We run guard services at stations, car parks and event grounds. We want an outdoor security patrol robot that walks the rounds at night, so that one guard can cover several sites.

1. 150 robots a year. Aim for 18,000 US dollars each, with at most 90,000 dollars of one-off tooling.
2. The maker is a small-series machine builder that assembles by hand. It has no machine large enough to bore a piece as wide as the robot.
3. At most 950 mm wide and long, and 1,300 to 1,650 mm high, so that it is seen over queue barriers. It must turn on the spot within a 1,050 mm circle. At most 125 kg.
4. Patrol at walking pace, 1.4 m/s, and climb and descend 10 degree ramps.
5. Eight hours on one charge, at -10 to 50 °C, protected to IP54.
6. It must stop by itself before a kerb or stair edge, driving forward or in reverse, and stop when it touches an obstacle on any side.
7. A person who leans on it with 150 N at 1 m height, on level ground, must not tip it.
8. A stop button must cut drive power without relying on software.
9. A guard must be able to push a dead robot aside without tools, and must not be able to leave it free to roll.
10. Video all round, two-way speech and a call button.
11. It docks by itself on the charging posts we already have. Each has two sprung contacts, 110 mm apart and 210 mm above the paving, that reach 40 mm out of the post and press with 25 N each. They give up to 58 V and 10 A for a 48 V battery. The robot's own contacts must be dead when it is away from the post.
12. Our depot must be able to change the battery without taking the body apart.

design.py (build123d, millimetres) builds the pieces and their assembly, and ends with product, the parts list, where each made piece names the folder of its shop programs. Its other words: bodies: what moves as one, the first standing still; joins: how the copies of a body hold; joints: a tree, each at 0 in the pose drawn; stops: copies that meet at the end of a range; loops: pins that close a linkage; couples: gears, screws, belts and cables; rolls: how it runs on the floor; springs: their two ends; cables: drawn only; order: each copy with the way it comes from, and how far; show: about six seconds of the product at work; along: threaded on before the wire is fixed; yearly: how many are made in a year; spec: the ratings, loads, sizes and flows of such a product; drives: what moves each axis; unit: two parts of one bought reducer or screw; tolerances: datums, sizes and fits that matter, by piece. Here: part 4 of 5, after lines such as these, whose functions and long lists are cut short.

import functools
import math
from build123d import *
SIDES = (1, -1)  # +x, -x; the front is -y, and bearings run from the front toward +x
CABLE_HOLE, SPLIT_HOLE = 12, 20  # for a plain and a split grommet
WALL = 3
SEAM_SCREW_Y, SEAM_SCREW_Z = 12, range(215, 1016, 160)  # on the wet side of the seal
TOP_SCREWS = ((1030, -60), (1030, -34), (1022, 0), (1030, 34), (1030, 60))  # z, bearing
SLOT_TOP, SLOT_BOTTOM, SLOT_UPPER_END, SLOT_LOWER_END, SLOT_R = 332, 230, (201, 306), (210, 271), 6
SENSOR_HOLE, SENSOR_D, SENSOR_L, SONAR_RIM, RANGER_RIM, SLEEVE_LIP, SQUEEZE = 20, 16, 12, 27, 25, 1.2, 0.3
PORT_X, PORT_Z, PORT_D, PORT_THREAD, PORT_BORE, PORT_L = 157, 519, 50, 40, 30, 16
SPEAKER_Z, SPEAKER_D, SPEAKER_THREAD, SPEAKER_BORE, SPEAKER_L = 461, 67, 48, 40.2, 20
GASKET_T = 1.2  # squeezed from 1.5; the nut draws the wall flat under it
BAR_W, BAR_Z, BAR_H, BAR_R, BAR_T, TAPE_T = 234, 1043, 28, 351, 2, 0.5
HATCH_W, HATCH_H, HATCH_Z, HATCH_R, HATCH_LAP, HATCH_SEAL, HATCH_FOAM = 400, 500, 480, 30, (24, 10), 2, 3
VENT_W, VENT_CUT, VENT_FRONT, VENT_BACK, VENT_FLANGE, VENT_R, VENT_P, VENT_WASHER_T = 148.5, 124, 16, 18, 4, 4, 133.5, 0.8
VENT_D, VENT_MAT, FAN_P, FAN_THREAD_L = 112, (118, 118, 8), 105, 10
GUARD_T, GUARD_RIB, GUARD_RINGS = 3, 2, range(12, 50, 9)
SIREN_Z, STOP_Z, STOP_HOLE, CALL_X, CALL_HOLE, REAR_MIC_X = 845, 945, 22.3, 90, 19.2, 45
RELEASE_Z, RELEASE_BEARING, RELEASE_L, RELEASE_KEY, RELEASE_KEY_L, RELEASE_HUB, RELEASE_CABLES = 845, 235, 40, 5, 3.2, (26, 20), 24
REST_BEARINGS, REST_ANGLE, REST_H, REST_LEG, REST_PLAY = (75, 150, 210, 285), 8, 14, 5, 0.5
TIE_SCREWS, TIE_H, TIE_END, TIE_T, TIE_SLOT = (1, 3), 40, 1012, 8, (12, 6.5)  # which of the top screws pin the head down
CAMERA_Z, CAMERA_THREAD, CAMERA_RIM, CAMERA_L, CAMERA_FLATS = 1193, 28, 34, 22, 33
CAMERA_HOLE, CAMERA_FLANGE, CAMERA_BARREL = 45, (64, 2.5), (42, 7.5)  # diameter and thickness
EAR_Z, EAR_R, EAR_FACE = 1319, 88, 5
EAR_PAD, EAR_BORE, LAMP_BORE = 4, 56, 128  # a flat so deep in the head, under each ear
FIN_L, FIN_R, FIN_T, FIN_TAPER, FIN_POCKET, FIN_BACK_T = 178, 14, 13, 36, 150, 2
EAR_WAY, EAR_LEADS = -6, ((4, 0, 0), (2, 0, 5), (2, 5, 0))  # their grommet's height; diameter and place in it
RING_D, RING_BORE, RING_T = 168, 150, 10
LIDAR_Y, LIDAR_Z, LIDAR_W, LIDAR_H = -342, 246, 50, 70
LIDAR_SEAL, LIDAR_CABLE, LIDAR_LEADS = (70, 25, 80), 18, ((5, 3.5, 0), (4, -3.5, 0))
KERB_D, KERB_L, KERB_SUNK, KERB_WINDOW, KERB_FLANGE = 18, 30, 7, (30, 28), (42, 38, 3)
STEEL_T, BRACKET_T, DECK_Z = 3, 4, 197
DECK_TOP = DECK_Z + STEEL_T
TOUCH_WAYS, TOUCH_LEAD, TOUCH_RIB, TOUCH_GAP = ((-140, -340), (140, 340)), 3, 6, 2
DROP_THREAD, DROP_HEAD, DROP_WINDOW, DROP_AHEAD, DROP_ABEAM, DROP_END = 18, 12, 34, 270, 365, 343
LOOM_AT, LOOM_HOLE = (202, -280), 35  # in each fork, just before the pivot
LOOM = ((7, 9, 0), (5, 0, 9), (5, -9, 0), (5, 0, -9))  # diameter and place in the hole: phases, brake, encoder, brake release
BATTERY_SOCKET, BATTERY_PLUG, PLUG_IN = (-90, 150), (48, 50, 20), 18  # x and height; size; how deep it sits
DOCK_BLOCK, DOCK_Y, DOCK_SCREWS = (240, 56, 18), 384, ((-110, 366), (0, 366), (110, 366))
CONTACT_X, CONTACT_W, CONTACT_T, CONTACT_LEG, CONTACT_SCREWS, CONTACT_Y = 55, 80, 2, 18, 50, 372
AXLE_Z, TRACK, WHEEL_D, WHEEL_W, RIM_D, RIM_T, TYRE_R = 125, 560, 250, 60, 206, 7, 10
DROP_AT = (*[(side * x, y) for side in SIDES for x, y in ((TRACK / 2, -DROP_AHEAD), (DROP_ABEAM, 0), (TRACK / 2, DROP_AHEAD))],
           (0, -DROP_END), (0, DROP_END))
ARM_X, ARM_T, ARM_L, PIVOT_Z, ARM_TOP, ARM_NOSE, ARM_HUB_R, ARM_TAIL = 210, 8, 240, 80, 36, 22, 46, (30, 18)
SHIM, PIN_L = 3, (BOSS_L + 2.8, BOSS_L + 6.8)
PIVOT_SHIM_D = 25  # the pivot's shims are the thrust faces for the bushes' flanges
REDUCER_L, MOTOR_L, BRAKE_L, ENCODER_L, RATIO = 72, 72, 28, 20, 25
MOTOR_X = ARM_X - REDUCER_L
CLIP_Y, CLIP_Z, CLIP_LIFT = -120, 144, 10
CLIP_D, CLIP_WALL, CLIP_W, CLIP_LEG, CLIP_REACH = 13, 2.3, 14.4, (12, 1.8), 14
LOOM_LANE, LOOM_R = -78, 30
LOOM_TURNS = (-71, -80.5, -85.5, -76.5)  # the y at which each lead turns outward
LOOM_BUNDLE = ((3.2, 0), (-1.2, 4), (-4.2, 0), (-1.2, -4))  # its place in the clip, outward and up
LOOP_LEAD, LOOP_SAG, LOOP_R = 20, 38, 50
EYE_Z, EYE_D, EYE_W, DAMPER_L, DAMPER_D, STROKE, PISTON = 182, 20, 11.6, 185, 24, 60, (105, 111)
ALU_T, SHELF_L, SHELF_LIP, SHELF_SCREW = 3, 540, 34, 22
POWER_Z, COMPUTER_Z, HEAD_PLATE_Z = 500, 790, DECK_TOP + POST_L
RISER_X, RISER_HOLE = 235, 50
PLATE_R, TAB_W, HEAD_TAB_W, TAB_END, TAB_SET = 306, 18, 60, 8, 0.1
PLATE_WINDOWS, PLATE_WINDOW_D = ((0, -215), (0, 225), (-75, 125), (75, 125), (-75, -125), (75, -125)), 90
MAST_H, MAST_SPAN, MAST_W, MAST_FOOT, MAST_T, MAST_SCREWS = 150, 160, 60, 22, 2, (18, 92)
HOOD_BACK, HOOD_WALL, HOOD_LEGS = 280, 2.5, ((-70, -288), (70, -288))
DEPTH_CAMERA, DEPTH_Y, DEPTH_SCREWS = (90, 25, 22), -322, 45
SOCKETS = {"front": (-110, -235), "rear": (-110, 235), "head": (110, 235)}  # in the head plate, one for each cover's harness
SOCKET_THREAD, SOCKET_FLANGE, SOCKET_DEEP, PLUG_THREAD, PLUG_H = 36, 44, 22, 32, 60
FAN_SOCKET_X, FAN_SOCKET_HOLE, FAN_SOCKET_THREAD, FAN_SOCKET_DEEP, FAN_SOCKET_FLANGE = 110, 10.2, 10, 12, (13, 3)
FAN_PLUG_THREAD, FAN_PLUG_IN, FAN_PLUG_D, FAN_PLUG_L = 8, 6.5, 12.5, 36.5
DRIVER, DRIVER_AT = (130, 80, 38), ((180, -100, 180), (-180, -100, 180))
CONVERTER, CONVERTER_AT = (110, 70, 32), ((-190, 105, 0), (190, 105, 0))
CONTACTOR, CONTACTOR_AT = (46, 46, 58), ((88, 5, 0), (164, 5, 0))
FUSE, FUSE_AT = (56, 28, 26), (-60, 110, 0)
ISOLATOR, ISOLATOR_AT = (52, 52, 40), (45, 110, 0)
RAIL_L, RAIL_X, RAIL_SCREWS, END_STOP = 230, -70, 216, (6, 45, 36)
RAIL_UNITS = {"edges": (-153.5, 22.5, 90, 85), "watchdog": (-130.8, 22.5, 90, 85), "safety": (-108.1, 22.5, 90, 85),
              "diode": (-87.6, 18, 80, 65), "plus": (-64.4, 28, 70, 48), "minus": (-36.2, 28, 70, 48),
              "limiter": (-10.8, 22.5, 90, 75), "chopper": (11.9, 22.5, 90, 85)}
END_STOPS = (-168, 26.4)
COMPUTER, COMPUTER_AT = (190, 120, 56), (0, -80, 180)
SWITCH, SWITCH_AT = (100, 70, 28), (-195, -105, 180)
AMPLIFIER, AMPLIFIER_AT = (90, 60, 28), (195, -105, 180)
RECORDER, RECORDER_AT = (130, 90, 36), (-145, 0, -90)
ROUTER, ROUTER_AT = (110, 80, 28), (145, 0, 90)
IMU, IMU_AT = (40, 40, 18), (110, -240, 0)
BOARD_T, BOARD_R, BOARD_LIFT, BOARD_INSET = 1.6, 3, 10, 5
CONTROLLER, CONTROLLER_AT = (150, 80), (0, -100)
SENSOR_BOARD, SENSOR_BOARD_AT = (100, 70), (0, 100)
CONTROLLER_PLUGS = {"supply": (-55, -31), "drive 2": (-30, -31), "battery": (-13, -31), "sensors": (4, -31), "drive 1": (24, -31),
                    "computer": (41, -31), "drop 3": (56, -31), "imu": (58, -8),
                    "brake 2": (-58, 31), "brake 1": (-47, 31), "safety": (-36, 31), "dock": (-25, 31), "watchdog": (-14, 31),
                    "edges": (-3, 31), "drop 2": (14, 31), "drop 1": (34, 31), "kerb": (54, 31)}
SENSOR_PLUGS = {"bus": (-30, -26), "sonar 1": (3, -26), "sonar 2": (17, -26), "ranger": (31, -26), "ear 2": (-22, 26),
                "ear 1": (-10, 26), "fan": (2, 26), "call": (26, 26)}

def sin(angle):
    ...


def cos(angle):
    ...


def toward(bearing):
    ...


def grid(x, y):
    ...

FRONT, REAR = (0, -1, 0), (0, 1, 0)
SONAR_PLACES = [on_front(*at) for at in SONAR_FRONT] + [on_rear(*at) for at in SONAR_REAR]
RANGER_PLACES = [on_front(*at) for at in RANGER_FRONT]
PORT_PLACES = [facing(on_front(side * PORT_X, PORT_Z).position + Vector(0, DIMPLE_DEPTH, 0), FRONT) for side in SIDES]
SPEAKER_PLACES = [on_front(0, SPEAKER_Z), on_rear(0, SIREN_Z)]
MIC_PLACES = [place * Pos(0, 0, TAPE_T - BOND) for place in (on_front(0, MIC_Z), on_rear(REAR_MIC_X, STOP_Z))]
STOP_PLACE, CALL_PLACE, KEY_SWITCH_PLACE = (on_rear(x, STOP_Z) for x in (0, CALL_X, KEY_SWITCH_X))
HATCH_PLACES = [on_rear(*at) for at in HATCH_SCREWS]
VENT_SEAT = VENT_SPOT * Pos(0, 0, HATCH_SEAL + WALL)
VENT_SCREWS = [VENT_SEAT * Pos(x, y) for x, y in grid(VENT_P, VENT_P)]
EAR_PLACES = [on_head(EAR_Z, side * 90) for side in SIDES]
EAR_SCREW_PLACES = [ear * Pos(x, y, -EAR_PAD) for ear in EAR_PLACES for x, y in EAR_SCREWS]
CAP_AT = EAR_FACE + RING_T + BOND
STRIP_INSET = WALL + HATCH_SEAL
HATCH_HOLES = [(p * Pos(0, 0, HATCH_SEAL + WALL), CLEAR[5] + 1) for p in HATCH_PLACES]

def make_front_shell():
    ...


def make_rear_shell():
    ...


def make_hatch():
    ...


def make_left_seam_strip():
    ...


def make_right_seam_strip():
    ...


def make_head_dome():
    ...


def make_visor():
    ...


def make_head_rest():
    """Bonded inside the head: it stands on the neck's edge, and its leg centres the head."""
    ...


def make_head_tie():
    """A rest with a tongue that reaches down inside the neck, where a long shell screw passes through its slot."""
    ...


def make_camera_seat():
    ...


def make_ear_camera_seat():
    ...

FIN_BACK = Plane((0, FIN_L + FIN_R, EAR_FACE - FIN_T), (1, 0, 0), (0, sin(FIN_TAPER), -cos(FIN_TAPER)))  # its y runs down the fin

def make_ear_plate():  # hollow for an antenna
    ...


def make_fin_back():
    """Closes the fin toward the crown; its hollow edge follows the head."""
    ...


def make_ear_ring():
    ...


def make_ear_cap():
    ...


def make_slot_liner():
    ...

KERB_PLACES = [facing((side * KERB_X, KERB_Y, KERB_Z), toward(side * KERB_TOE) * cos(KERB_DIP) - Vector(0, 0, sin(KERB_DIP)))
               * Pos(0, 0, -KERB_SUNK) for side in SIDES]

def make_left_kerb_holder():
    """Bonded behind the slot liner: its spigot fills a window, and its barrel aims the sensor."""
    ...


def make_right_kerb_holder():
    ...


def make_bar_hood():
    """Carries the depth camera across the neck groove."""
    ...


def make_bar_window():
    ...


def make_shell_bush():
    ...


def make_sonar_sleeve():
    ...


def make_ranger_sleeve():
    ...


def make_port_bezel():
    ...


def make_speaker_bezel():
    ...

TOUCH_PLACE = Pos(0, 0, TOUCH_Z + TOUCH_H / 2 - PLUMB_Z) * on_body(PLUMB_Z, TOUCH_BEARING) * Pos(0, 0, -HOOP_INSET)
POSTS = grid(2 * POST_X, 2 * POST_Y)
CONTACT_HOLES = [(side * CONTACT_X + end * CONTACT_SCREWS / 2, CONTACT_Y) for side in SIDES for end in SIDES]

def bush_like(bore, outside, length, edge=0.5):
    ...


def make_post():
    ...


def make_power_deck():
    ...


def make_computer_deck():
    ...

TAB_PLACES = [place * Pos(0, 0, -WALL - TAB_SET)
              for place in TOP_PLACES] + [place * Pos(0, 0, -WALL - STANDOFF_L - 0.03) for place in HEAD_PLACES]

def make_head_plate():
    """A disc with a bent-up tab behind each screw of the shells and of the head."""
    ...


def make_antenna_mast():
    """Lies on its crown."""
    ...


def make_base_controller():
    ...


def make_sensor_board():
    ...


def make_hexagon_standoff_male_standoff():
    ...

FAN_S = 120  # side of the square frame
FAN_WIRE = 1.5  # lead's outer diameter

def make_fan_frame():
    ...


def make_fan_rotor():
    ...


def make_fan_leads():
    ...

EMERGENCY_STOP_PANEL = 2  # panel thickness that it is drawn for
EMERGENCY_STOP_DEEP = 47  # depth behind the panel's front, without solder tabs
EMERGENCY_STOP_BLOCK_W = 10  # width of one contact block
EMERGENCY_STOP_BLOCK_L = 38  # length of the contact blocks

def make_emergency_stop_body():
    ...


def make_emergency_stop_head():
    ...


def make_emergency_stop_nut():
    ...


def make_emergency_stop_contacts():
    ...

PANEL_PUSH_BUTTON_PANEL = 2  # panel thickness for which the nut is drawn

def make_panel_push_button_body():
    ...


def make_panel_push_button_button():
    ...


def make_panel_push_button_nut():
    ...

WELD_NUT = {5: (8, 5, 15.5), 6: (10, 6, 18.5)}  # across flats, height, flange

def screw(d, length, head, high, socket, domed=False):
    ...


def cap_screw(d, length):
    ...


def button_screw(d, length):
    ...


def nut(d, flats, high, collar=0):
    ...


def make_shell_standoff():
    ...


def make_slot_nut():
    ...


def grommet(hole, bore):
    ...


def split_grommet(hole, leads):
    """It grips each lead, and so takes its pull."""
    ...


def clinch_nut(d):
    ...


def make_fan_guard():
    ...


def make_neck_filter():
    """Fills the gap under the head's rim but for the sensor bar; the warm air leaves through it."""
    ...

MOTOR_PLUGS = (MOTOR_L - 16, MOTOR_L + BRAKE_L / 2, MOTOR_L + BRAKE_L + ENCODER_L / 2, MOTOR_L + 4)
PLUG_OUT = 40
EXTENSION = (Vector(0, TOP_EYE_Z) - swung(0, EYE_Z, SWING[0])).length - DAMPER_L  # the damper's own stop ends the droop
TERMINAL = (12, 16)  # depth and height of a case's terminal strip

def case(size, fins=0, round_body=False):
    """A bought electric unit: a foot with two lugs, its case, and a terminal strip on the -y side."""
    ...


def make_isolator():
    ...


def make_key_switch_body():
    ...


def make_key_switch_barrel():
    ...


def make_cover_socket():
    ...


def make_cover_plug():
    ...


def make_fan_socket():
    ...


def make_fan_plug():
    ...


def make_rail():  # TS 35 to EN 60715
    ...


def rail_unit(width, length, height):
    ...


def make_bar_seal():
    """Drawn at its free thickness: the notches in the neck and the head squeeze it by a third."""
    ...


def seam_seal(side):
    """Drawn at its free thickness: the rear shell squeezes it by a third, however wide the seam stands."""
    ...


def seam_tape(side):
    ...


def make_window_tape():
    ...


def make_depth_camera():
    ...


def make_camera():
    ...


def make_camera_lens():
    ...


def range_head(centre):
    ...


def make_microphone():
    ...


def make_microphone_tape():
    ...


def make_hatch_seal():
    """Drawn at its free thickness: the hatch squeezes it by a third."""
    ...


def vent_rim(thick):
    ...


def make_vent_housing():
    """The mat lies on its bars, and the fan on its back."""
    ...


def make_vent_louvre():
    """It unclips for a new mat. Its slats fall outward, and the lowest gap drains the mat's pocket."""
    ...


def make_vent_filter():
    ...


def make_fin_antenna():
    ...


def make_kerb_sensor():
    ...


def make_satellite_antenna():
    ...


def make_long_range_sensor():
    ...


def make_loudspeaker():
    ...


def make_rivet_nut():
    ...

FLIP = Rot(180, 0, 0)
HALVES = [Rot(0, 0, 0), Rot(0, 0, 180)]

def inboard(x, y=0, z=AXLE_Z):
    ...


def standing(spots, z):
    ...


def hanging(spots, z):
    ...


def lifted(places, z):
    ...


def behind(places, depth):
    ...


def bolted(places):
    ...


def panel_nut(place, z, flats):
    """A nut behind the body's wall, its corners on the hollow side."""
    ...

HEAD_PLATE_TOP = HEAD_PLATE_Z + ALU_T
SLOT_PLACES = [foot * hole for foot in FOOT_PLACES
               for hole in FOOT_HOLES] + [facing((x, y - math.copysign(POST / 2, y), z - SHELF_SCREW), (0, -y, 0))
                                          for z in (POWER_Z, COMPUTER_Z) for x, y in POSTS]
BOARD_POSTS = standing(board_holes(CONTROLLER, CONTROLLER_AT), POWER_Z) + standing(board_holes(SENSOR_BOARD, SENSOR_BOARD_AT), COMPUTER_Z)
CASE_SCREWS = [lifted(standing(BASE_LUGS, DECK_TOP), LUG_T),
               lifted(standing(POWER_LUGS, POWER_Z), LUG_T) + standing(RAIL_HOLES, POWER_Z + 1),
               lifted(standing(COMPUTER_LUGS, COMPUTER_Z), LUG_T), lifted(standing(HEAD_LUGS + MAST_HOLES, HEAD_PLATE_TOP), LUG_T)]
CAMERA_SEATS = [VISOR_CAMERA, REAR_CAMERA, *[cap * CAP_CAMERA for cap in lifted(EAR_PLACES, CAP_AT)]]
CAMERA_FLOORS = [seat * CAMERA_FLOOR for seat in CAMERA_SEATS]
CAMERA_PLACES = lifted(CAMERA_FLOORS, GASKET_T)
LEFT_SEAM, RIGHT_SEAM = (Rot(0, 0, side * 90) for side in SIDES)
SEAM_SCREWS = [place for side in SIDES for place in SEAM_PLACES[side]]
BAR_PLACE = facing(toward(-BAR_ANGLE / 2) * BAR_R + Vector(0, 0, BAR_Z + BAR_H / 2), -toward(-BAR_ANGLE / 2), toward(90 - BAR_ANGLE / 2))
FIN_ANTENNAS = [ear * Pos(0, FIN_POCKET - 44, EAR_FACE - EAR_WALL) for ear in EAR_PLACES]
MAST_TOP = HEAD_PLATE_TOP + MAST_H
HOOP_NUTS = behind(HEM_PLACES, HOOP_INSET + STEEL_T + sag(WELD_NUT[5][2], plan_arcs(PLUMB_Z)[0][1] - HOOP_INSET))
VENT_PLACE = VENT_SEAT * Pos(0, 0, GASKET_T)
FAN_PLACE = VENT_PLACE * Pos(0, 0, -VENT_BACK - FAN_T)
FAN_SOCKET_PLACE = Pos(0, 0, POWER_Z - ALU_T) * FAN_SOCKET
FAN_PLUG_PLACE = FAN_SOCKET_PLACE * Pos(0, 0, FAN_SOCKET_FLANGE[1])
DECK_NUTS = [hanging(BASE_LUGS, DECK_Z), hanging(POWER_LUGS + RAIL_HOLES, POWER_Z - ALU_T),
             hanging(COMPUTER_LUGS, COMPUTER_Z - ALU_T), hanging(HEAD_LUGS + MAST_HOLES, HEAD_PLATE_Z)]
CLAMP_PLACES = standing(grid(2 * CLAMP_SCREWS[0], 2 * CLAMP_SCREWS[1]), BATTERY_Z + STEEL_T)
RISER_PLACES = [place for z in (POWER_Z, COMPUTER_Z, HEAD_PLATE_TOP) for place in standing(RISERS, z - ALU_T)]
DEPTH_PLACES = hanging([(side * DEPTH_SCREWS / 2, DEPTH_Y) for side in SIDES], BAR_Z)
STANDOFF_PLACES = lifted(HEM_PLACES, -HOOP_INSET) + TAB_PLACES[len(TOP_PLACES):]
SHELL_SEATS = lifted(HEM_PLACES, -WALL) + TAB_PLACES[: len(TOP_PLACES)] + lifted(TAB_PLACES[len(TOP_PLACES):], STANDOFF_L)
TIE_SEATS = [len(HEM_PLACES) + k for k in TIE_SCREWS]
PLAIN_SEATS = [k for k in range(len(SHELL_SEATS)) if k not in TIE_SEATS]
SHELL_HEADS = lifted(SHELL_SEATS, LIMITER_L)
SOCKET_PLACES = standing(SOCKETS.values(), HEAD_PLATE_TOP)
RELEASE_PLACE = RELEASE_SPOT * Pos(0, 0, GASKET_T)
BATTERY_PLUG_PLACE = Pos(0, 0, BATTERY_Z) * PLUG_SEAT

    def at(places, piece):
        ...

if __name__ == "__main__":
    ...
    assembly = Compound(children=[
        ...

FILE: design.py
        *at(standing(POSTS, DECK_TOP), make_post()),  # Post
        *at(hanging(POSTS, DECK_Z) + standing(POSTS, HEAD_PLATE_TOP), cap_screw(8, 20)),  # Post screw
        *at(SLOT_PLACES, make_slot_nut()),  # Slot nut
        *at(lifted(SLOT_PLACES, STEEL_T), button_screw(6, 10)),  # Frame screw
        *at(CLAMP_PLACES, button_screw(6, 12)),  # Clamp screw
        Pos(0, 0, POWER_Z - ALU_T) * make_power_deck(),  # Power deck-1
        Pos(0, 0, COMPUTER_Z - ALU_T) * make_computer_deck(),  # Computer deck-1
        Pos(0, 0, HEAD_PLATE_Z) * make_head_plate(),  # Head plate-1
        *at(RISER_PLACES, grommet(RISER_HOLE, RISER_HOLE - 6)),  # Riser grommet
        *at(standing(DRIVER_AT, POWER_Z), case(DRIVER, fins=9)),  # Servo driver
        *at(standing(CONVERTER_AT[:1], POWER_Z), case(CONVERTER, fins=8)),  # Converter 24 V
        *at(standing(CONVERTER_AT[1:], POWER_Z), case(CONVERTER, fins=8)),  # Converter 12 V
        *at(standing(CONTACTOR_AT, POWER_Z), case(CONTACTOR, round_body=True)),  # Contactor
        *at(standing([FUSE_AT], POWER_Z), case(FUSE)),  # Fuse
        *at(standing([ISOLATOR_AT], POWER_Z), make_isolator()),  # Isolator switch
        Pos(RAIL_X, 0, POWER_Z) * make_rail(),  # Mounting rail-1
        Pos(RAIL_UNITS["safety"][0], 0, POWER_Z) * rail_unit(*RAIL_UNITS["safety"][1:]),  # Safety relay-1
        Pos(RAIL_UNITS["edges"][0], 0, POWER_Z) * rail_unit(*RAIL_UNITS["edges"][1:]),  # Edge relay-1
        Pos(RAIL_UNITS["watchdog"][0], 0, POWER_Z) * rail_unit(*RAIL_UNITS["watchdog"][1:]),  # Watchdog relay-1
        Pos(RAIL_UNITS["diode"][0], 0, POWER_Z) * rail_unit(*RAIL_UNITS["diode"][1:]),  # Charge diode-1
        Pos(RAIL_UNITS["limiter"][0], 0, POWER_Z) * rail_unit(*RAIL_UNITS["limiter"][1:]),  # Inrush limiter-1
        Pos(RAIL_UNITS["chopper"][0], 0, POWER_Z) * rail_unit(*RAIL_UNITS["chopper"][1:]),  # Shunt regulator-1
        *at([Pos(RAIL_UNITS[pole][0], 0, POWER_Z) for pole in ("plus", "minus")], rail_unit(*RAIL_UNITS["plus"][1:])),  # Distribution block
        *at([Pos(x, 0, POWER_Z) for x in END_STOPS], rail_unit(*END_STOP)),  # End stop
        Pos(*CONTROLLER_AT, POWER_Z + BOARD_LIFT) * make_base_controller(),  # Base controller-1
        Pos(*SENSOR_BOARD_AT, COMPUTER_Z + BOARD_LIFT) * make_sensor_board(),  # Sensor board-1
        *at(BOARD_POSTS, make_hexagon_standoff_male_standoff()),  # Board standoff
        *at(lifted(BOARD_POSTS, BOARD_LIFT + BOARD_T) + DEPTH_PLACES, button_screw(3, 6)),  # Board screw
        *at(standing([COMPUTER_AT], COMPUTER_Z), case(COMPUTER, fins=13)),  # Computer
        *at(standing([SWITCH_AT], COMPUTER_Z), case(SWITCH)),  # Ethernet hub
        *at(standing([AMPLIFIER_AT], COMPUTER_Z), case(AMPLIFIER, fins=6)),  # Amplifier
        FAN_PLACE * make_fan_frame(),  # Fan frame-1
        FAN_PLACE * make_fan_rotor(),  # Fan rotor-1
        FAN_PLACE * make_fan_leads(),  # Fan leads-1
        FAN_PLACE * FLIP * make_fan_guard(),  # Fan guard-1
        *at(behind([FAN_PLACE * Pos(x, y) for x, y in grid(FAN_P, FAN_P)], GUARD_T), button_screw(4, 35)),  # Fan screw, nylon lock patch
        FAN_SOCKET_PLACE * make_fan_socket(),  # Fan socket-1
        FAN_SOCKET_PLACE * Pos(0, 0, -ALU_T) * FLIP * nut(FAN_SOCKET_THREAD, 12, 2.5),  # Fan socket nut-1
        FAN_PLUG_PLACE * make_fan_plug(),  # Fan plug-1
        *at(standing([RECORDER_AT], HEAD_PLATE_TOP), case(RECORDER, fins=8)),  # Video recorder
        *at(standing([ROUTER_AT], HEAD_PLATE_TOP), case(ROUTER)),  # Router
        *at([place for places in CASE_SCREWS for place in places], button_screw(4, 8)),  # Case screw, thread lock
        Pos(0, 0, MAST_TOP) * FLIP * make_antenna_mast(),  # Antenna mast-1
        Pos(0, 0, MAST_TOP) * make_satellite_antenna(),  # Satellite antenna-1
        Pos(0, 0, MAST_TOP - MAST_T) * FLIP * nut(12, 17, 4),  # Antenna nut-1
        *at(SOCKET_PLACES, make_cover_socket()),  # Cover socket
        *at(behind(SOCKET_PLACES, ALU_T), nut(SOCKET_THREAD, 42, 5)),  # Socket nut
        *at(SOCKET_PLACES, make_cover_plug()),  # Cover plug

        Pos(0, 0, BAR_Z) * make_bar_hood(),  # Bar hood-1
        Pos(0, 0, BAR_Z) * make_window_tape(),  # Window tape-1
        BAR_PLACE * make_bar_window(),  # Bar window-1
        Pos(0, 0, BAR_Z + BAR_H / 2) * make_bar_seal(),  # Bar seal-1
        Pos(0, DEPTH_Y, BAR_Z + HOOD_WALL) * make_depth_camera(),  # Depth camera-1
        *at(behind(TAB_PLACES, ALU_T), clinch_nut(5)),  # Clinch nut M5
        *at([place for places in DECK_NUTS for place in places], clinch_nut(4)),  # Clinch nut M4
        *at(STANDOFF_PLACES, make_shell_standoff()),  # Shell standoff
        *at(SHELL_SEATS, make_shell_bush()),  # Shell bush
        *at([SHELL_HEADS[k] for k in PLAIN_SEATS], button_screw(5, 10)),  # Shell screw, nylon lock patch
        *at([SHELL_HEADS[k] for k in TIE_SEATS], button_screw(5, 30)),  # Tie screw, nylon lock patch
        make_front_shell(),  # Front shell-1
        make_rear_shell(),  # Rear shell-1
        LEFT_SEAM * make_left_seam_strip(),  # Left seam strip-1
        LEFT_SEAM * seam_tape(1),  # Left seam tape-1
        LEFT_SEAM * seam_seal(1),  # Left seam seal-1
        RIGHT_SEAM * make_right_seam_strip(),  # Right seam strip-1
        RIGHT_SEAM * seam_tape(-1),  # Right seam tape-1
        RIGHT_SEAM * seam_seal(-1),  # Right seam seal-1
        *at(SEAM_SCREWS, button_screw(5, 16)),  # Seam screw, nylon lock patch
        make_slot_liner(),  # Slot liner-1
        make_left_kerb_holder(),  # Left kerb holder-1
        make_right_kerb_holder(),  # Right kerb holder-1
        *at(KERB_PLACES, make_kerb_sensor()),  # Kerb sensor
        *at(SONAR_PLACES, make_sonar_sleeve()),  # Sonar sleeve
        *at(SONAR_PLACES, range_head(7)),  # Ultrasonic sensor
        *at(RANGER_PLACES, make_ranger_sleeve()),  # Ranger sleeve
        *at(RANGER_PLACES, range_head(4)),  # Infrared sensor
        *at(PORT_PLACES, bush_like(PORT_THREAD, PORT_D, GASKET_T, 0)),  # Port gasket
        *at(lifted(PORT_PLACES, GASKET_T), make_port_bezel()),  # Port bezel
        *at(behind(PORT_PLACES, WALL), nut(PORT_THREAD, 46, 6)),  # Port nut
        *at(lifted(PORT_PLACES, GASKET_T), make_long_range_sensor()),  # Long-range sensor
        *at(SPEAKER_PLACES, bush_like(SPEAKER_THREAD, SPEAKER_D - 1, GASKET_T, 0)),  # Speaker gasket
        *at(lifted(SPEAKER_PLACES, GASKET_T), make_speaker_bezel()),  # Speaker bezel
        *at([panel_nut(place, z, 55) for place, z in zip(SPEAKER_PLACES, (SPEAKER_Z, SIREN_Z))], nut(SPEAKER_THREAD, 55, 6)),  # Speaker nut
        *at(lifted(SPEAKER_PLACES, GASKET_T), make_loudspeaker()),  # Loudspeaker
        *at(MIC_PLACES, make_microphone()),  # Microphone
        *at(MIC_PLACES, make_microphone_tape()),  # Microphone tape
        STOP_PLACE * make_emergency_stop_body(),  # Stop button body-1
        STOP_PLACE * make_emergency_stop_head(),  # Stop button head-1
        panel_nut(STOP_PLACE, STOP_Z, 25) * FLIP * Pos(0, 0, EMERGENCY_STOP_PANEL) * make_emergency_stop_nut(),  # Stop button nut-1
        STOP_PLACE * make_emergency_stop_contacts(),  # Stop button contacts-1
        CALL_PLACE * make_panel_push_button_body(),  # Call button body-1
        CALL_PLACE * make_panel_push_button_button(),  # Call button-1
        panel_nut(CALL_PLACE, STOP_Z, 22) * FLIP * Pos(0, 0, PANEL_PUSH_BUTTON_PANEL) * make_panel_push_button_nut(),  # Call button nut-1
        KEY_SWITCH_PLACE * make_key_switch_body(),  # Key switch body-1
        KEY_SWITCH_PLACE * make_key_switch_barrel(),  # Key switch barrel-1
        panel_nut(KEY_SWITCH_PLACE, STOP_Z, 25) * FLIP * Pos(0, 0, EMERGENCY_STOP_PANEL) * make_emergency_stop_nut(),  # Key switch nut-1
        KEY_SWITCH_PLACE * make_emergency_stop_contacts(),  # Key switch contacts-1
        *at(HATCH_PLACES + lifted(SEAM_SCREWS, -STRIP_INSET), make_rivet_nut()),  # Rivet nut
        make_hatch_seal(),  # Hatch seal-1
        make_hatch(),  # Hatch-1
        VENT_SEAT * vent_rim(GASKET_T),  # Vent gasket-1
        VENT_PLACE * make_vent_housing(),  # Vent housing-1
        *at(lifted(VENT_SCREWS, GASKET_T + VENT_FLANGE), button_screw(4, 16)),  # Vent screw
        *at(behind(VENT_SCREWS, WALL), bush_like(4.3, 9, VENT_WASHER_T, 0)),  # Vent washer
        *at(behind(VENT_SCREWS, WALL + VENT_WASHER_T), nut(4, 7, 3.2, 1.8)),  # Vent nut
        VENT_PLACE * Pos(0, 0, VENT_FLANGE - VENT_MAT[2]) * make_vent_filter(),  # Vent filter-1
        VENT_PLACE * Pos(0, 0, VENT_FLANGE) * make_vent_louvre(),  # Vent louvre-1
        *at([place for place, _ in HATCH_HOLES], button_screw(5, 16)),  # Hatch screw, nylon lock patch
        make_head_dome(),  # Head dome-1
        *at([Rot(0, 0, bearing) for bearing in REST_BEARINGS], make_head_rest()),  # Head rest
        *at([Rot(0, 0, TOP_SCREWS[k][1]) for k in TIE_SCREWS], make_head_tie()),  # Head tie
        make_neck_filter(),  # Neck filter-1
        *at([ear * Pos(0, EAR_WAY, -EAR_PAD - WALL) for ear in EAR_PLACES], split_grommet(SPLIT_HOLE, EAR_LEADS)),  # Ear grommet
        make_visor(),  # Visor-1
        *at(EAR_PLACES, make_ear_plate()),  # Ear plate
        *at([ear * FIN_BACK.location for ear in EAR_PLACES], make_fin_back()),  # Fin back
        *at(behind(EAR_SCREW_PLACES, WALL) + hanging(HOOD_LEGS, HEAD_PLATE_Z), screw(2.9, 9.5, 5.5, 2.4, 2, domed=True)),  # Tapping screw
        *at(FIN_ANTENNAS, make_fin_antenna()),  # Fin antenna
        *at(lifted(EAR_PLACES, EAR_FACE), bush_like(LAMP_BORE, RING_BORE - 4, 2, 0)),  # Ear lamp
        *at(lifted(EAR_PLACES, EAR_FACE), make_ear_ring()),  # Ear ring
        *at(lifted(EAR_PLACES, CAP_AT), make_ear_cap()),  # Ear cap
        *at(CAMERA_SEATS[:2], make_camera_seat()),  # Camera seat
        *at(CAMERA_SEATS[2:], make_ear_camera_seat()),  # Ear camera seat
        *at(CAMERA_FLOORS, bush_like(CAMERA_THREAD, CAMERA_RIM, GASKET_T, 0)),  # Camera gasket
        *at(CAMERA_PLACES, make_camera()),  # Camera
        *at(CAMERA_PLACES, make_camera_lens()),  # Camera lens
        *at(behind(CAMERA_FLOORS, CAMERA_BARREL[1]), nut(CAMERA_THREAD, CAMERA_FLATS, 4)),  # Camera nut
    ])


# Cables. Those of the 48 V rail and the stop button are single cores; the others have a sheath round all the cores that
# their unit needs. Their ties to the posts and their plugs at the units aren't drawn
RED, BLACK, GREY, BLUE, ORANGE = "red plastic", "black rubber", "grey plastic", "blue plastic", "orange plastic"
LANE, UNDER_RISER, BASE_RISE = 96, POWER_Z - 40, 420
DECKS = (POWER_Z, COMPUTER_Z, HEAD_PLATE_TOP)
RISER_SLOTS = {side: [(side * RISER_X + r * cos(360 * k / n), r * sin(360 * k / n)) for r, n in ((17, 14), (9, 7), (0, 1)) for k in range(n)]
               for side in SIDES}
PLUG_PINS = {cover: iter([Vector(x + 8 * cos(40 * k), y + 8 * sin(40 * k)) for k in range(9)]
                         + [Vector(x, y), Vector(x + 4 * cos(20), y + 4 * sin(20))])
             for cover, (x, y) in SOCKETS.items()}
RIM_GAP = {"front": -26, "rear": 206.5}  # bearings at which a shell's leads pass between the head plate's tabs
SERVICE_LOOP = 170  # each cover's leads hang so deep: it stands 400 off before its plug is undone
FAN_LOOP_Z = 280  # the fan's lead is tied to its frame, and hangs down to here: the hatch stands on the ground before its plug is undone
LANES = (LANE + 7 * (k % 6) for k in range(1000))
CABLES, TAKEN = [], set()


def lead(d, finish, *points, before=()):
    """Lays a cable along the points, with its corners rounded; before is its way up to them, as body, point and direction."""
    points = [Vector(p) for p in points]
    through = [(points[0], points[1] - points[0])]
    for k, (a, b, c) in enumerate(zip(points, points[1:], points[2:])):
        cut = min(5 * d, (b - a).length * (0.48 if k else 0.9), (c - b).length * (0.48 if k < len(points) - 3 else 0.9))
        through += [(b - (b - a).normalized() * cut, b - a), (b + (c - b).normalized() * cut, c - b)]
    through.append((points[-1], points[-1] - points[-2]))
    CABLES.append({"d": d, "finish": finish,
                   "through": [[body, [round(v, 1) for v in p], [round(v, 3) for v in way.normalized()]]
                               for body, p, way in [*before, *[("frame", *point) for point in through]]]})


def deck_of(end):
    return max(z for z in DECKS if z <= end.Z)


def down_to(end):
    return [Vector(end.X, end.Y, deck_of(end) + next(LANES)), end]


def riser(side, *heights):
    """A free place in the risers of the decks between two heights."""
    decks = [z for z in DECKS if min(heights) < z < max(heights)]
    slot = next(slot for slot in RISER_SLOTS[side] if not TAKEN & {(slot, z) for z in decks})
    TAKEN.update((slot, z) for z in decks)
    return slot


def wire(d, finish, start, end, side=-1):
    """From terminal to terminal over the deck, and through a riser if they stand on two decks."""
    first, last = down_to(start), down_to(end)
    if deck_of(start) == deck_of(end):
        return lead(d, finish, start, first[0], (end.X, end.Y, first[0].Z), end)
    slot = riser(side, start.Z, end.Z)
    lead(d, finish, start, first[0], (*slot, first[0].Z), (*slot, last[0].Z), *last)


def from_base(d, finish, points, end, before=()):
    """Up from the base through the riser on its own side."""
    slot, last = riser(1 if Vector(points[-1]).X > 0 else -1, UNDER_RISER, end.Z), down_to(end)
    lead(d, finish, *points, (*slot, UNDER_RISER), (*slot, last[0].Z), *last, before=before)


def to_plug(d, finish, cover, points):
    """From a cover to its plug; gives the way on, down out of the socket and in between the posts."""
    pin = next(PLUG_PINS[cover])
    spread, top = pin - Vector(SOCKETS[cover]), HEAD_PLATE_TOP + PLUG_H
    if cover in RIM_GAP:
        rim = toward(RIM_GAP[cover]) * (PLATE_R + 14) + spread
        points = [*points, Vector(rim.X, 0.95 * rim.Y, HEAD_PLATE_Z - SERVICE_LOOP), rim + Vector(0, 0, HEAD_PLATE_Z - 20),
                  rim + Vector(0, 0, top + 45)]
    else:
        points = [*points, Vector(0.2 * pin.X, 0.7 * pin.Y, top + 5) + spread, Vector(0.8 * pin.X, 0.85 * pin.Y, top + SERVICE_LOOP)]
    lead(d, finish, *points, pin + Vector(0, 0, top + 45), pin + Vector(0, 0, top))
    lane = COMPUTER_Z + next(LANES)
    return [Vector(pin.X, pin.Y, HEAD_PLATE_TOP - SOCKET_DEEP), Vector(pin.X, pin.Y, lane), Vector(pin.X, pin.Y / 2, lane)]


def from_cover(d, finish, cover, points, end):
    """From a cover through its plug and socket, and on to a terminal on any deck."""
    way, last = to_plug(d, finish, cover, points), down_to(end)
    if deck_of(end) == COMPUTER_Z:
        return lead(d, finish, *way, (end.X, end.Y, way[1].Z), end)
    slot = riser(1 if way[0].X > 0 else -1, way[1].Z, end.Z)
    lead(d, finish, *way, (*slot, way[1].Z), (*slot, last[0].Z), *last)


def terminal(size, at, z, share):
    """A terminal of a case, from -1 at one end of its strip to 1 at the other."""
    return (standing([at], z)[0] * Pos(share * 0.38 * size[0], -(size[1] + TERMINAL[0]) / 2, TERMINAL[1])).position


def on_rail(name, end, across=0):
    x, width, length, height = RAIL_UNITS[name]
    return Vector(x + across * width / 3, end * (length / 2 - 8), POWER_Z + height - 16)


def back(place, *depths):
    return [(place * Pos(0, 0, -depth)).position for depth in depths]


def driver(k, share):
    return terminal(DRIVER, DRIVER_AT[k], POWER_Z, share)


def converter(k, share):
    return terminal(CONVERTER, CONVERTER_AT[k], POWER_Z, share)


def contactor(k, share):
    return terminal(CONTACTOR, CONTACTOR_AT[k], POWER_Z, share)


def controller(plug):
    return Vector(*CONTROLLER_AT, POWER_Z + BOARD_LIFT + BOARD_T) + Vector(CONTROLLER_PLUGS[plug])


def sensor_board(plug):
    return Vector(*SENSOR_BOARD_AT, COMPUTER_Z + BOARD_LIFT + BOARD_T) + Vector(SENSOR_PLUGS[plug])


fuse, isolator = (functools.partial(terminal, *unit, POWER_Z) for unit in ((FUSE, FUSE_AT), (ISOLATOR, ISOLATOR_AT)))
computer, hub, amplifier = (functools.partial(terminal, *unit, COMPUTER_Z)
                            for unit in ((COMPUTER, COMPUTER_AT), (SWITCH, SWITCH_AT), (AMPLIFIER, AMPLIFIER_AT)))
recorder, router = (functools.partial(terminal, *unit, HEAD_PLATE_TOP) for unit in ((RECORDER, RECORDER_AT), (ROUTER, ROUTER_AT)))
SWING_FRAME = "swing frame"
WHEELS, ROTORS, DAMPERS, RODS = ([f"{side} {name}" for side in ("left", "right")]
                                 for name in ("wheel", "rotor", "damper", "damper rod"))  # left is +x as it drives


def from_battery(across):
    """Out of the battery's plug and round the post, with slack to lay the plug aside."""
    start = (BATTERY_PLUG_PLACE * Pos(across, BATTERY_PLUG[1])).position
    return [start, (start.X, 260 + across, start.Z), (-215 - across, 240 + across, start.Z - 40), (-215 - across, 90, BASE_RISE)]


def bend(body, a, b, c, radius):
    """The points of an arc in the corner at b, each with its body and direction."""
    into, out = (b - a).normalized(), (c - b).normalized()
    cut = radius * math.tan(math.radians(into.get_angle(out) / 2))
    arc = Edge.make_tangent_arc(b - into * cut, into, b + out * cut)
    steps = math.ceil(into.get_angle(out) / 20)
    return [(body, arc @ (k / steps), arc % (k / steps)) for k in range(steps + 1)]


def from_motor(side, k):
    """One lead's way from its plug through the clip and round the loop, and its place in the deck."""
    (_, dx, dy), (out, up) = LOOM[k], LOOM_BUNDLE[k]
    plug, clip, hole = MOTOR_X - MOTOR_PLUGS[k], ARM_X - CLIP_LIFT - CLIP_WALL - CLIP_D / 2 + out, (LOOM_AT[0] + dx, LOOM_AT[1] + dy)
    points = [Vector(side * x, y, z) for x, y, z in (
        (plug, -PLUG_OUT, AXLE_Z), (plug, LOOM_TURNS[k], AXLE_Z), (clip, LOOM_LANE + out, CLIP_Z + up),
        (clip, CLIP_Y - LOOP_LEAD, CLIP_Z + up), (*hole, CLIP_Z - LOOP_SAG + dy), (*hole, DECK_Z))]
    way = [(SWING_FRAME, points[0], Vector(FRONT))]
    for n, (body, radius) in enumerate(((SWING_FRAME, LOOM_R), (SWING_FRAME, LOOM_R), (SWING_FRAME, LOOP_R), ("frame", LOOP_R - dy))):
        way += bend(body, *points[n : n + 3], radius)
    return way, points[-1]


# 48 V: battery, fuse, isolator, distribution blocks; then the contactors, inrush limiter and drivers, and the converters
from_base(6, RED, from_battery(-16), fuse(-1))
from_base(6, BLACK, from_battery(16), on_rail("minus", 1, -1))
from_base(3, GREY, from_battery(4), controller("battery"))
wire(6, RED, fuse(1), isolator(-1))
wire(6, RED, isolator(1), on_rail("plus", 1, 1))
wire(6, RED, on_rail("plus", -1, 1), contactor(0, -1))
wire(6, RED, contactor(0, 1), contactor(1, -1))
wire(6, RED, contactor(1, 1), on_rail("limiter", 1, 1))
wire(3, BLACK, on_rail("minus", 1, 0.5), on_rail("limiter", 1, -1))
wire(4, RED, on_rail("limiter", -1), on_rail("chopper", -1, -1))
wire(4, BLACK, on_rail("minus", -1, 0.5), on_rail("chopper", -1, 1))
for k in (0, 1):
    wire(5, RED, on_rail("limiter", -1, 1 - 2 * k), driver(k, 1))
    wire(5, BLACK, on_rail("minus", -1, 1 - 2 * k), driver(k, 0.8))
    wire(3, RED, on_rail("plus", 1, k - 1), converter(k, -1))
    wire(3, BLACK, on_rail("minus", 1, k), converter(k, -0.8))
    wire(4, GREY, controller(f"drive {k + 1}"), driver(k, -1))
    wire(5, GREY, on_rail("safety", -1, 1 - k), contactor(k, 0))  # coil and mirror contact

# The motors: phases, brake and encoder in drag-chain cable, and the lined Bowden cable that opens the brake by hand.
# The Bowden cables are hooked into the release, and out of it before the rear shell comes off, through the hatch
for k, side in enumerate(SIDES):
    ends = (driver(k, 0.2), controller(f"brake {k + 1}"), driver(k, -0.4), None)
    for n, ((d, _, _), finish, end) in enumerate(zip(LOOM, (BLUE, BLACK, GREY, BLACK), ends)):
        way, hole = from_motor(side, n)
        if end:
            from_base(d, finish, [hole, (hole.X, hole.Y, BASE_RISE)], end, before=way)
        else:
            end, turn = back(RELEASE_PLACE * Pos(-side * RELEASE_CABLES / 2, 0), RELEASE_L, RELEASE_L + 45)
            over = UNDER_RISER - 8 - 10 * k
            lead(d, finish, hole, (hole.X, hole.Y, over), (0, 0, over), (turn.X, 115, over), (turn.X, turn.Y, over), turn, end, before=way)

# Charging, and the sensors of the base
for (x, y), finish, end in zip((CONTACT_HOLES[0], CONTACT_HOLES[3]), (RED, BLACK), (on_rail("diode", 1), on_rail("minus", -1))):
    top, side = DECK_TOP + DOCK_BLOCK[2] + CONTACT_T + 2.2, math.copysign(1, x)  # they keep under the battery's way out
    from_base(4, finish, [(x, y, top), (x, 320, top), (165 * side, 290, top), (192 * side, 240, top + 70), (192 * side, 90, BASE_RISE)], end)
wire(4, RED, on_rail("diode", -1), on_rail("plus", -1, -1))
wire(2.5, GREY, controller("dock"), on_rail("diode", 1, 1))
for k, (half, (x, y)) in enumerate(zip(HALVES, TOUCH_WAYS)):
    start = (half * TOUCH_PLACE).position
    from_base(TOUCH_LEAD, GREY,
              [start, (x, y, start.Z), (x, y, DECK_TOP + 22), (1.45 * x, 0.7 * y, DECK_TOP + 30), (1.45 * x, 0.3 * y, BASE_RISE)],
              on_rail("edges", -1, k - 1))
for x, y in DROP_AT:
    start, side = (x, y, DECK_TOP + DROP_HEAD), math.copysign(1, x)
    if x:
        from_base(3, GREY, [start, (x, y, BASE_RISE - 60), (side * 255, 0.25 * y, BASE_RISE + 10)], controller(f"drop {1 + (x < 0)}"))
    else:  # under the slot liner, or the battery's tray
        low = DECK_TOP + DROP_HEAD + 11
        from_base(3, GREY, [start, (x, y, low), (235, 0.85 * y, low), (235, 0.6 * y, BASE_RISE - 90), (235, 0.25 * y, BASE_RISE)],
                  controller("drop 3"))
imu = terminal(IMU, IMU_AT, DECK_TOP, 0)
from_base(3, GREY, [imu, imu + Vector(0, 0, 50), (220, -215, imu.Z + 90), (220, -60, BASE_RISE)], controller("imu"))
for (d, across, _), finish, end in zip(LIDAR_LEADS, (BLUE, GREY), (hub(1), converter(0, 0.2))):
    x, z = -across, LIDAR_Z + LIDAR_CABLE
    from_base(d, finish, [(x, LIDAR_Y + LIDAR_W / 2, z), (x, LIDAR_Y + 80, z), (x - 215, -225, LIDAR_Z + 50),
                          (x - 215, -70, BASE_RISE)], end)
for place in KERB_PLACES:
    from_cover(3, GREY, "front", back(place, KERB_L + 8, KERB_L + 40), controller("kerb"))

# 24 V, 12 V, the stop circuit and the key switch
wire(4, GREY, converter(0, 1), controller("supply"))
for share, relay in zip((0.75, 0.6, 0.45), ("safety", "watchdog", "edges")):
    wire(4, GREY, converter(0, share), on_rail(relay, 1, -1))
wire(4, ORANGE, on_rail("edges", 1), on_rail("watchdog", -1, -1))  # both stop channels, on from the release's switch
wire(4, ORANGE, on_rail("watchdog", 1, 1), on_rail("safety", -1, 0.5))
wire(3, GREY, controller("watchdog"), on_rail("watchdog", -1, 1))
wire(3, GREY, controller("edges"), on_rail("edges", -1, 1))
wire(4, ORANGE, controller("safety"), on_rail("safety", -1, -1))  # the brakes' 24 V, out to the relay's contact and back
from_cover(3, ORANGE, "rear", back(RELEASE_PLACE * Pos(0, RELEASE_CABLES / 2), RELEASE_L, RELEASE_L + 30), on_rail("edges", 1, 1))
for share, end in zip((1, 0.75, 0.5, 0.25, 0), (computer(-1), hub(-1), amplifier(-1), recorder(-1), router(1))):
    wire(4, GREY, converter(1, share), end, side=1)
for k, (x, y) in enumerate(grid(EMERGENCY_STOP_BLOCK_W, EMERGENCY_STOP_BLOCK_L - 10)):
    from_cover(2, ORANGE, "rear", back(STOP_PLACE * Pos(x, y), EMERGENCY_STOP_DEEP, 80), on_rail("safety", 1, k / 2 - 0.5))
RESET, SWITCH_ON = (back(KEY_SWITCH_PLACE * Pos(side * EMERGENCY_STOP_BLOCK_W / 2, EMERGENCY_STOP_BLOCK_L / 2 - 5), EMERGENCY_STOP_DEEP, 80)
                    for side in SIDES)
from_cover(3, ORANGE, "rear", RESET, on_rail("safety", -1, -0.5))
way = to_plug(3, GREY, "rear", SWITCH_ON)
slot = riser(-1, UNDER_RISER, way[1].Z)
lead(3, GREY, *from_battery(-4), (*slot, UNDER_RISER), (*slot, way[1].Z), *way[::-1])

# Data, sound and the sensors of the shells
wire(4, GREY, controller("computer"), computer(-0.7), side=1)
wire(4, GREY, controller("sensors"), sensor_board("bus"))
wire(5, BLUE, computer(1), hub(-0.6))
wire(5, BLUE, hub(-0.2), recorder(-0.6))
wire(5, BLUE, hub(0.3), router(0.6))
wire(3, BLACK, computer(-0.4), amplifier(1))
fan = (FAN_PLACE * Pos(0, -FAN_S / 2 - 11, FAN_WIRE / 2)).position
plug, turn = back(FAN_PLUG_PLACE, -FAN_PLUG_L, -2 * FAN_PLUG_L)
lead(3.5, BLACK, fan, (fan.X, fan.Y, FAN_LOOP_Z), (turn.X, turn.Y, FAN_LOOP_Z), turn, plug)
from_base(2.5, BLACK, back(FAN_SOCKET_PLACE, FAN_SOCKET_DEEP, 50), sensor_board("fan"))
HEAD_BACK = SENSOR_L + 3 - SLEEVE_LIP
SONARS, RANGERS = [(place, HEAD_BACK) for place in SONAR_PLACES], [(place, HEAD_BACK) for place in RANGER_PLACES]
PORTS = [(place, 24 - GASKET_T) for place in PORT_PLACES]

for chain, cover, plug in (([SONARS[k] for k in (8, 7, 0, 1, 2, 3, 4, 5, 6)], "front", "sonar 1"), (SONARS[9:], "rear", "sonar 2"),
                           ([RANGERS[0], RANGERS[2], RANGERS[1], *PORTS, *RANGERS[3:]], "front", "ranger")):
    for (a, deep_a), (b, deep_b) in zip(chain, chain[1:]):  # each hop keeps to the wall, and clear of the slot
        ends = [back(place, deep, deep + (6 if place.position.Z < DECK_TOP else 22)) for place, deep in ((a, deep_a), (b, deep_b))]
        low, high = sorted((a.position, b.position), key=lambda p: p.Z)
        if high.Z < DECK_TOP:
            by = [Vector(0, ends[0][1].Y - 5, high.Z + 20)]
        elif high.Z < SLOT_BOTTOM + 10:
            by = [Vector(0, -385, DECK_TOP + 14)]
        elif low.Z < SLOT_BOTTOM + 10:
            by = [Vector(math.copysign(x, low.X), y, z)
                  for x, y, z in ((150, -378, DECK_TOP + 12), (240, -325, SLOT_BOTTOM + 10))][low.Z > DECK_TOP :]
            by += [Vector(math.copysign(235, low.X), -310, high.Z + 25)] * (high.Z > SLOT_TOP)
        elif low.Y > 0 and high.Z < HATCH_Z:
            by = [Vector(x, 320, HATCH_Z + HATCH_H / 2) for x in (a.position.X * 0.8, b.position.X * 0.8)]
        elif low.Y > 0:
            by = [Vector(low.X * 0.75, 290, high.Z)]
        else:
            by = []
        lead(2.5, BLACK, *ends[0], *by, *ends[1][::-1])
    last, deep = chain[-1]
    from_cover(2.5, BLACK, cover, back(last, deep, 50) + [Vector(0.5 * last.position.X, math.copysign(280, last.position.Y), COMPUTER_Z - 60)],
               sensor_board(plug))
for place, deep, cover, end in ((SPEAKER_PLACES[0], 22 - GASKET_T, "front", amplifier(0.5)), (MIC_PLACES[0], 10, "front", computer(0.6)),
                                (SPEAKER_PLACES[1], 22 - GASKET_T, "rear", amplifier(0)), (CALL_PLACE, 37, "rear", sensor_board("call"))):
    from_cover(3, BLACK, cover, back(place, deep, 70), end)

# The head
for k, place in enumerate(CAMERA_PLACES):
    way = back(place, CAMERA_L + 4, 90) if k < 2 else back(place, CAMERA_L + 4) + back(EAR_PLACES[k - 2] * Pos(0, EAR_WAY), 0, 60)
    from_cover(4, BLUE, "head", way + [Vector(place.position.X / 3 - 40, 60 + 20 * k, MAST_TOP + 90)], recorder(0.4 * k - 0.2))
for k, (side, ear) in enumerate(zip(SIDES, EAR_PLACES)):
    inside = lambda *points: [(ear * Pos(*p)).position for p in points]
    antenna_way, lamp_way = (back(ear * Pos(x, y + EAR_WAY), 0, 50) for _, x, y in EAR_LEADS[1:])
    antenna = inside((0, FIN_POCKET - 82, 1.4), (0, 40, 0)) + antenna_way
    from_cover(2, BLACK, "head", antenna + [Vector(side * 90, 110, MAST_TOP + 80)], router(-0.4 * k - 0.2))
    lamp = inside((LAMP_BORE / 2, 0, EAR_FACE + 1.2), (20, EAR_WAY, EAR_FACE + 1.2)) + lamp_way
    from_cover(2, GREY, "head", lamp + [Vector(side * 70, 120, MAST_TOP + 50)], sensor_board(f"ear {k + 1}"))
lead(3, BLACK, (0, 0, MAST_TOP - 14), (0, 0, MAST_TOP - 60), (router(-1).X, router(-1).Y, MAST_TOP - 60), router(-1))
depth = Vector(0, DEPTH_Y + DEPTH_CAMERA[1] / 2, BAR_Z + BAR_H / 2)
lead(4, BLUE, depth, (*PLATE_WINDOWS[0], depth.Z), (*PLATE_WINDOWS[0], COMPUTER_Z + LANE),
     (computer(0).X, computer(0).Y, COMPUTER_Z + LANE), computer(0))
from_cover(3, BLACK, "rear", back(MIC_PLACES[1], 10, 70), computer(0.3))


def named(name, *numbers):
    return [f"{name}-{k}" for k in numbers]


def of_side(n, *names):
    return [f"{name}-{n}" for name in names]


def span(name, first, last):
    return named(name, *range(first, last + 1))


def made(name, material, finish, **more):
    return {name: {"folder": name.lower().replace(" ", "_"), "material": material, "finish": finish, **more}}


def bought(name, what, material=None, finish=None, grams=None, *threads, **more):
    entry = {"bought": what, "material": material, "finish": finish, "grams": grams, "threads": list(threads), **more}
    return {name: {key: value for key, value in entry.items() if value}}


def thread(male, d, pitch, z0, z1, at=(0, 0)):
    return {"male": male, "d": d, "pitch": pitch, "from": [*at, z0], "to": [*at, z1]}


def panel_nut_of(name, d, pitch, high, grams, material="pa6", finish="grey plastic"):
    return bought(name, f"panel nut M{d} x {pitch}", material, finish, grams, thread(False, d, pitch, 0, high))


def weld_nut_of(d, pitch, grams):
    return bought(f"Weld nut M{d}", f"flanged weld nut DIN 977 M{d}", "steel", "steel", grams, thread(False, d, pitch, 0, WELD_NUT[d][1]))


def put(copies, way=None, travel=0):
    step = {"put": [copies] if isinstance(copies, str) else copies}
    return {**step, "from": [round(v, 5) for v in way], "travel": travel} if way else step


def each(name, first, places, travel, way=1):
    """One step a copy, along its own axis."""
    return [put(f"{name}-{first + k}", place.z_axis.direction * way, travel) for k, place in enumerate(places)]


def group(name, steps, way, travel):
    return [{"group": name, "steps": steps}, put("@" + name, way, travel)]


def pairs(a, b, how):
    return [[p, q, how] for p, q in zip(a, b if isinstance(b, list) else [b] * len(a))]


ABOVE, BELOW = (0, 0, 1), (0, 0, -1)
STEEL, ARM_STEEL, ALU, WHITE, FRAME_BLACK = "mild steel S235", "structural steel S355", "aluminium 5052-H32", "white paint", "black paint"
ANODISED = "black anodised"
SERVO = ("brushless servo motor 60 mm, 48 V, 250 W, 0.8 N m, 3000 rpm, with 24 V spring brake 1.5 N m, its cable release, "
         "and 1024-line optical encoder")
REDUCER = f"planetary reducer 60 mm, two stages, ratio {RATIO}:1, 40 N m rated, 64 N m peak"
CASTOR = "swivel castor, top plate 100 x 85, 125 x 37 rubber, 100 kg"
DAMPER = f"oil damper for a coil-over spring, {DAMPER_L + EXTENSION:.0f} eye to eye when extended, {STROKE} stroke, with rebound stop"
STOP = "emergency stop button 22 mm, 40 mm head, twist release, 2 NC"
CALL = "panel push button 19 mm, momentary, flush, 5 A"
KEY_SWITCH = "key switch 22 mm, IP65, off - on - reset with spring return, 2 NO"
BRAKE_RELEASE = "panel-mount brake release lever M48, IP65, for two Bowden cables, spring return without a latch, with a two-channel switch"
TAPE = "acrylic foam tape 0.5 mm, double-sided, die-cut"
THICK_TAPE, SEAM_FOAM = "structural acrylic foam tape 28 x 2, double-sided", "EPDM foam tape 12 x 3, self-adhesive"
VENT = "cabinet filter louvre for a 120 mm fan, 148.5 x 148.5, cut-out 124, IP54, UV-proof, with its gasket"
FAN = "axial fan 120 x 120 x 25, 24 V 4 W, 135 m3/h, IP55, ribbed corners"
SHIMS = "shim rings DIN 988 10 x 16, stainless, stacked to fill the gap, 3 mm as drawn"
PIVOT_SHIMS = f"shim rings 10 x {PIVOT_SHIM_D}, stainless, stacked to fill the gap, the thickest next to the bush, {SHIM} mm as drawn"
CAMERA = "flush-mount network camera M28, 120 deg lens, 12 V 2 W"
SHELL_SCREW, HATCH_SCREW = "Shell screw, nylon lock patch", "Hatch screw, nylon lock patch"
SEAM_SCREW, TIE_SCREW = "Seam screw, nylon lock patch", "Tie screw, nylon lock patch"
CLIP_SCREW = "Clip screw, thread lock"
LOOM_CLIP = ("Clip spacer", "Loom clip", CLIP_SCREW)
HANDS = ("Left", "Right")
CAMERA_SEAT_COPIES = span("Camera seat", 1, 2) + span("Ear camera seat", 1, 2)
SEAM_NUTS = [span("Rivet nut", len(HATCH_PLACES) + k * len(SEAM_SCREW_Z) + 1, len(HATCH_PLACES) + (k + 1) * len(SEAM_SCREW_Z)) for k in (0, 1)]
FIRST_CASE_SCREW = [1 + sum(map(len, CASE_SCREWS[:k])) for k in range(5)]


def case_screws(k):
    return put(span("Case screw, thread lock", FIRST_CASE_SCREW[k], FIRST_CASE_SCREW[k + 1] - 1), ABOVE, 12)


def deck_nuts(k):
    first = 1 + sum(map(len, DECK_NUTS[:k]))
    return put(span("Clinch nut M4", first, first + len(DECK_NUTS[k]) - 1), BELOW, 5)


def arm_steps(k):
    """One side of the swing frame: its pivot, its hub and its reducer."""
    n, out, inward = k + 1, (SIDES[k], 0, 0), (-SIDES[k], 0, 0)
    bearing = lambda j: of_side(j, "Bearing inner ring", "Bearing outer ring")
    shaft = [put(f"Wheel shaft-{n}"), put(bearing(n), out, 125), put(f"Bearing spacer-{n}", out, 110), put(f"Outer spacer-{n}", out, 110),
             put(bearing(n + 2), out, 100), put(f"Seal sleeve-{n}", out, 80)]
    hub = [put(f"Hub housing-{n}"), *group(f"shaft {n}", shaft, out, 80), put(f"Hub circlip-{n}", out, 80), put(f"Hub seal-{n}", out, 80),
           put(f"Wheel key-{n}", REAR, 15)]
    return [put(f"Pivot bush-{n}", out, 25), put(f"Pivot bush-{n + 2}", inward, 25), put(("Pivot pin-1", "Long pivot pin-1")[k], out, 70),
            *group(f"hub {n}", hub, out, 20), put(of_side(n, "Reducer housing", "Reducer output", "Reducer input"), inward, 50),
            put(span("Hub screw", 4 * k + 1, 4 * k + 4), out, 30)]


def drive_steps(k):
    """Its motor, wheel and damper, and the clip round the motor's leads."""
    n, out, inward = k + 1, (SIDES[k], 0, 0), (-SIDES[k], 0, 0)
    motor = {"put": of_side(n, "Motor stator", "Motor rotor", "Motor brake", "Motor encoder"), "path": [[-28 * SIDES[k], 0, 0], [0, 0, 150]]}
    tyre = {"put": [f"Tyre-{n}"], "in_place": "poured"}  # it is pressed and cured onto the wheel
    damper = [put(of_side(n, "Damper rod", "Damper body")), put(f"Spring-{n}", ABOVE, 180), put(f"Preload collar-{n}", ABOVE, 50),
              put(f"Eye spacer-{n}", out, 30), put(f"Eye spacer-{n + 2}", inward, 30)]
    screws = [{"put": [f"Motor screw-{4 * k + j + 1}"], "path": [[-28 * SIDES[k], 0, 0], [0, 0, math.copysign(200, place.position.Z - AXLE_Z)]]}
              for j, place in enumerate(bolted([inboard(MOTOR_X)[k]]))]
    return [motor, *screws,
            *group(f"wheel {n}", [put(f"Wheel centre-{n}"), tyre], out, 110), put(f"Wheel washer-{n}", out, 35), put(f"Wheel nut-{n}", out, 30),
            *group(f"damper {n}", damper, ABOVE, 40), put(f"Eye screw-{n}", inward, 30),
            *[put(copy, inward, 25) for copy in of_side(n, *LOOM_CLIP)]]


def hanging_steps(k):
    """The bolts that carry the swing frame and its damper."""
    n, out, inward = k + 1, (SIDES[k], 0, 0), (-SIDES[k], 0, 0)
    return [put(named("Pivot shims", n, n + 2), BELOW, 40), put(named("Tower shims", n, n + 2), ABOVE, 45),
            put(f"Pivot washer-{n}", inward, 5), put(f"Pivot bolt-{n}", inward, 105), put(f"Pivot washer-{n + 2}", out, 25),
            put(f"Pivot nut-{n}", out, 25), put(f"Tower washer-{n}", out, 5), put(f"Tower bolt-{n}", out, 85),
            put(f"Tower washer-{n + 2}", inward, 25), put(f"Tower nut-{n}", inward, 25), put(f"Tower cap-{n}", ABOVE, 15)]


def half_base_steps(k):
    n = k + 1
    return [*group(f"castor bracket {n}",
                   [put(f"Castor bracket-{n}"), put(span("Castor bolt", 4 * k + 1, 4 * k + 4), ABOVE, 25)], BELOW, 20),
            *group(f"hoop {n}", [put(f"Hoop-{n}"), *each("Weld nut M5", 5 * k + 10, HOOP_NUTS[5 * k : 5 * k + 5], 10)], BELOW, 20)]


def range_steps(sleeve, head, first, places):
    return each(sleeve, first, places, 15) + each(head, first, places, 20)


def port_steps(n):
    port = [put(f"Port bezel-{n}"), put(f"Long-range sensor-{n}", REAR, 25), put(f"Port gasket-{n}", REAR, 30)]
    return group(f"port {n}", port, FRONT, 50)


def speaker_steps(k):
    way, n = SPEAKER_PLACES[k].z_axis.direction, k + 1
    return [*group(f"speaker {n}", [put(f"Speaker bezel-{n}"), put(f"Loudspeaker-{n}", -way, 25), put(f"Speaker gasket-{n}", -way, 25)],
                   way, 30), put(f"Speaker nut-{n}", -way, 25)]


def camera_steps(k):
    way, n = CAMERA_PLACES[k].z_axis.direction, k + 1
    return [put(CAMERA_SEAT_COPIES[k], -CAMERA_SEATS[k].z_axis.direction, 30), put(f"Camera gasket-{n}", way, 25),
            put([f"Camera-{n}", f"Camera lens-{n}"], way, 50), put(f"Camera nut-{n}", -way, 35)]


def ear_steps(k):
    way, n = EAR_PLACES[k].z_axis.direction, k + 1
    ear = [put(f"Ear plate-{n}"), put(f"Fin antenna-{n}", -way, 50),
           put(f"Fin back-{n}", (EAR_PLACES[k] * FIN_BACK.location).z_axis.direction, 10), put(f"Ear lamp-{n}", way, 10),
           put(f"Ear ring-{n}", way, 15), *group(f"cap {n}", [put(f"Ear cap-{n}"), *camera_steps(k + 2)], way, 20)]
    return [*group(f"ear {n}", ear, way, 60), *each("Tapping screw", 3 * k + 1, EAR_SCREW_PLACES[3 * k : 3 * k + 3], 14, -1)]
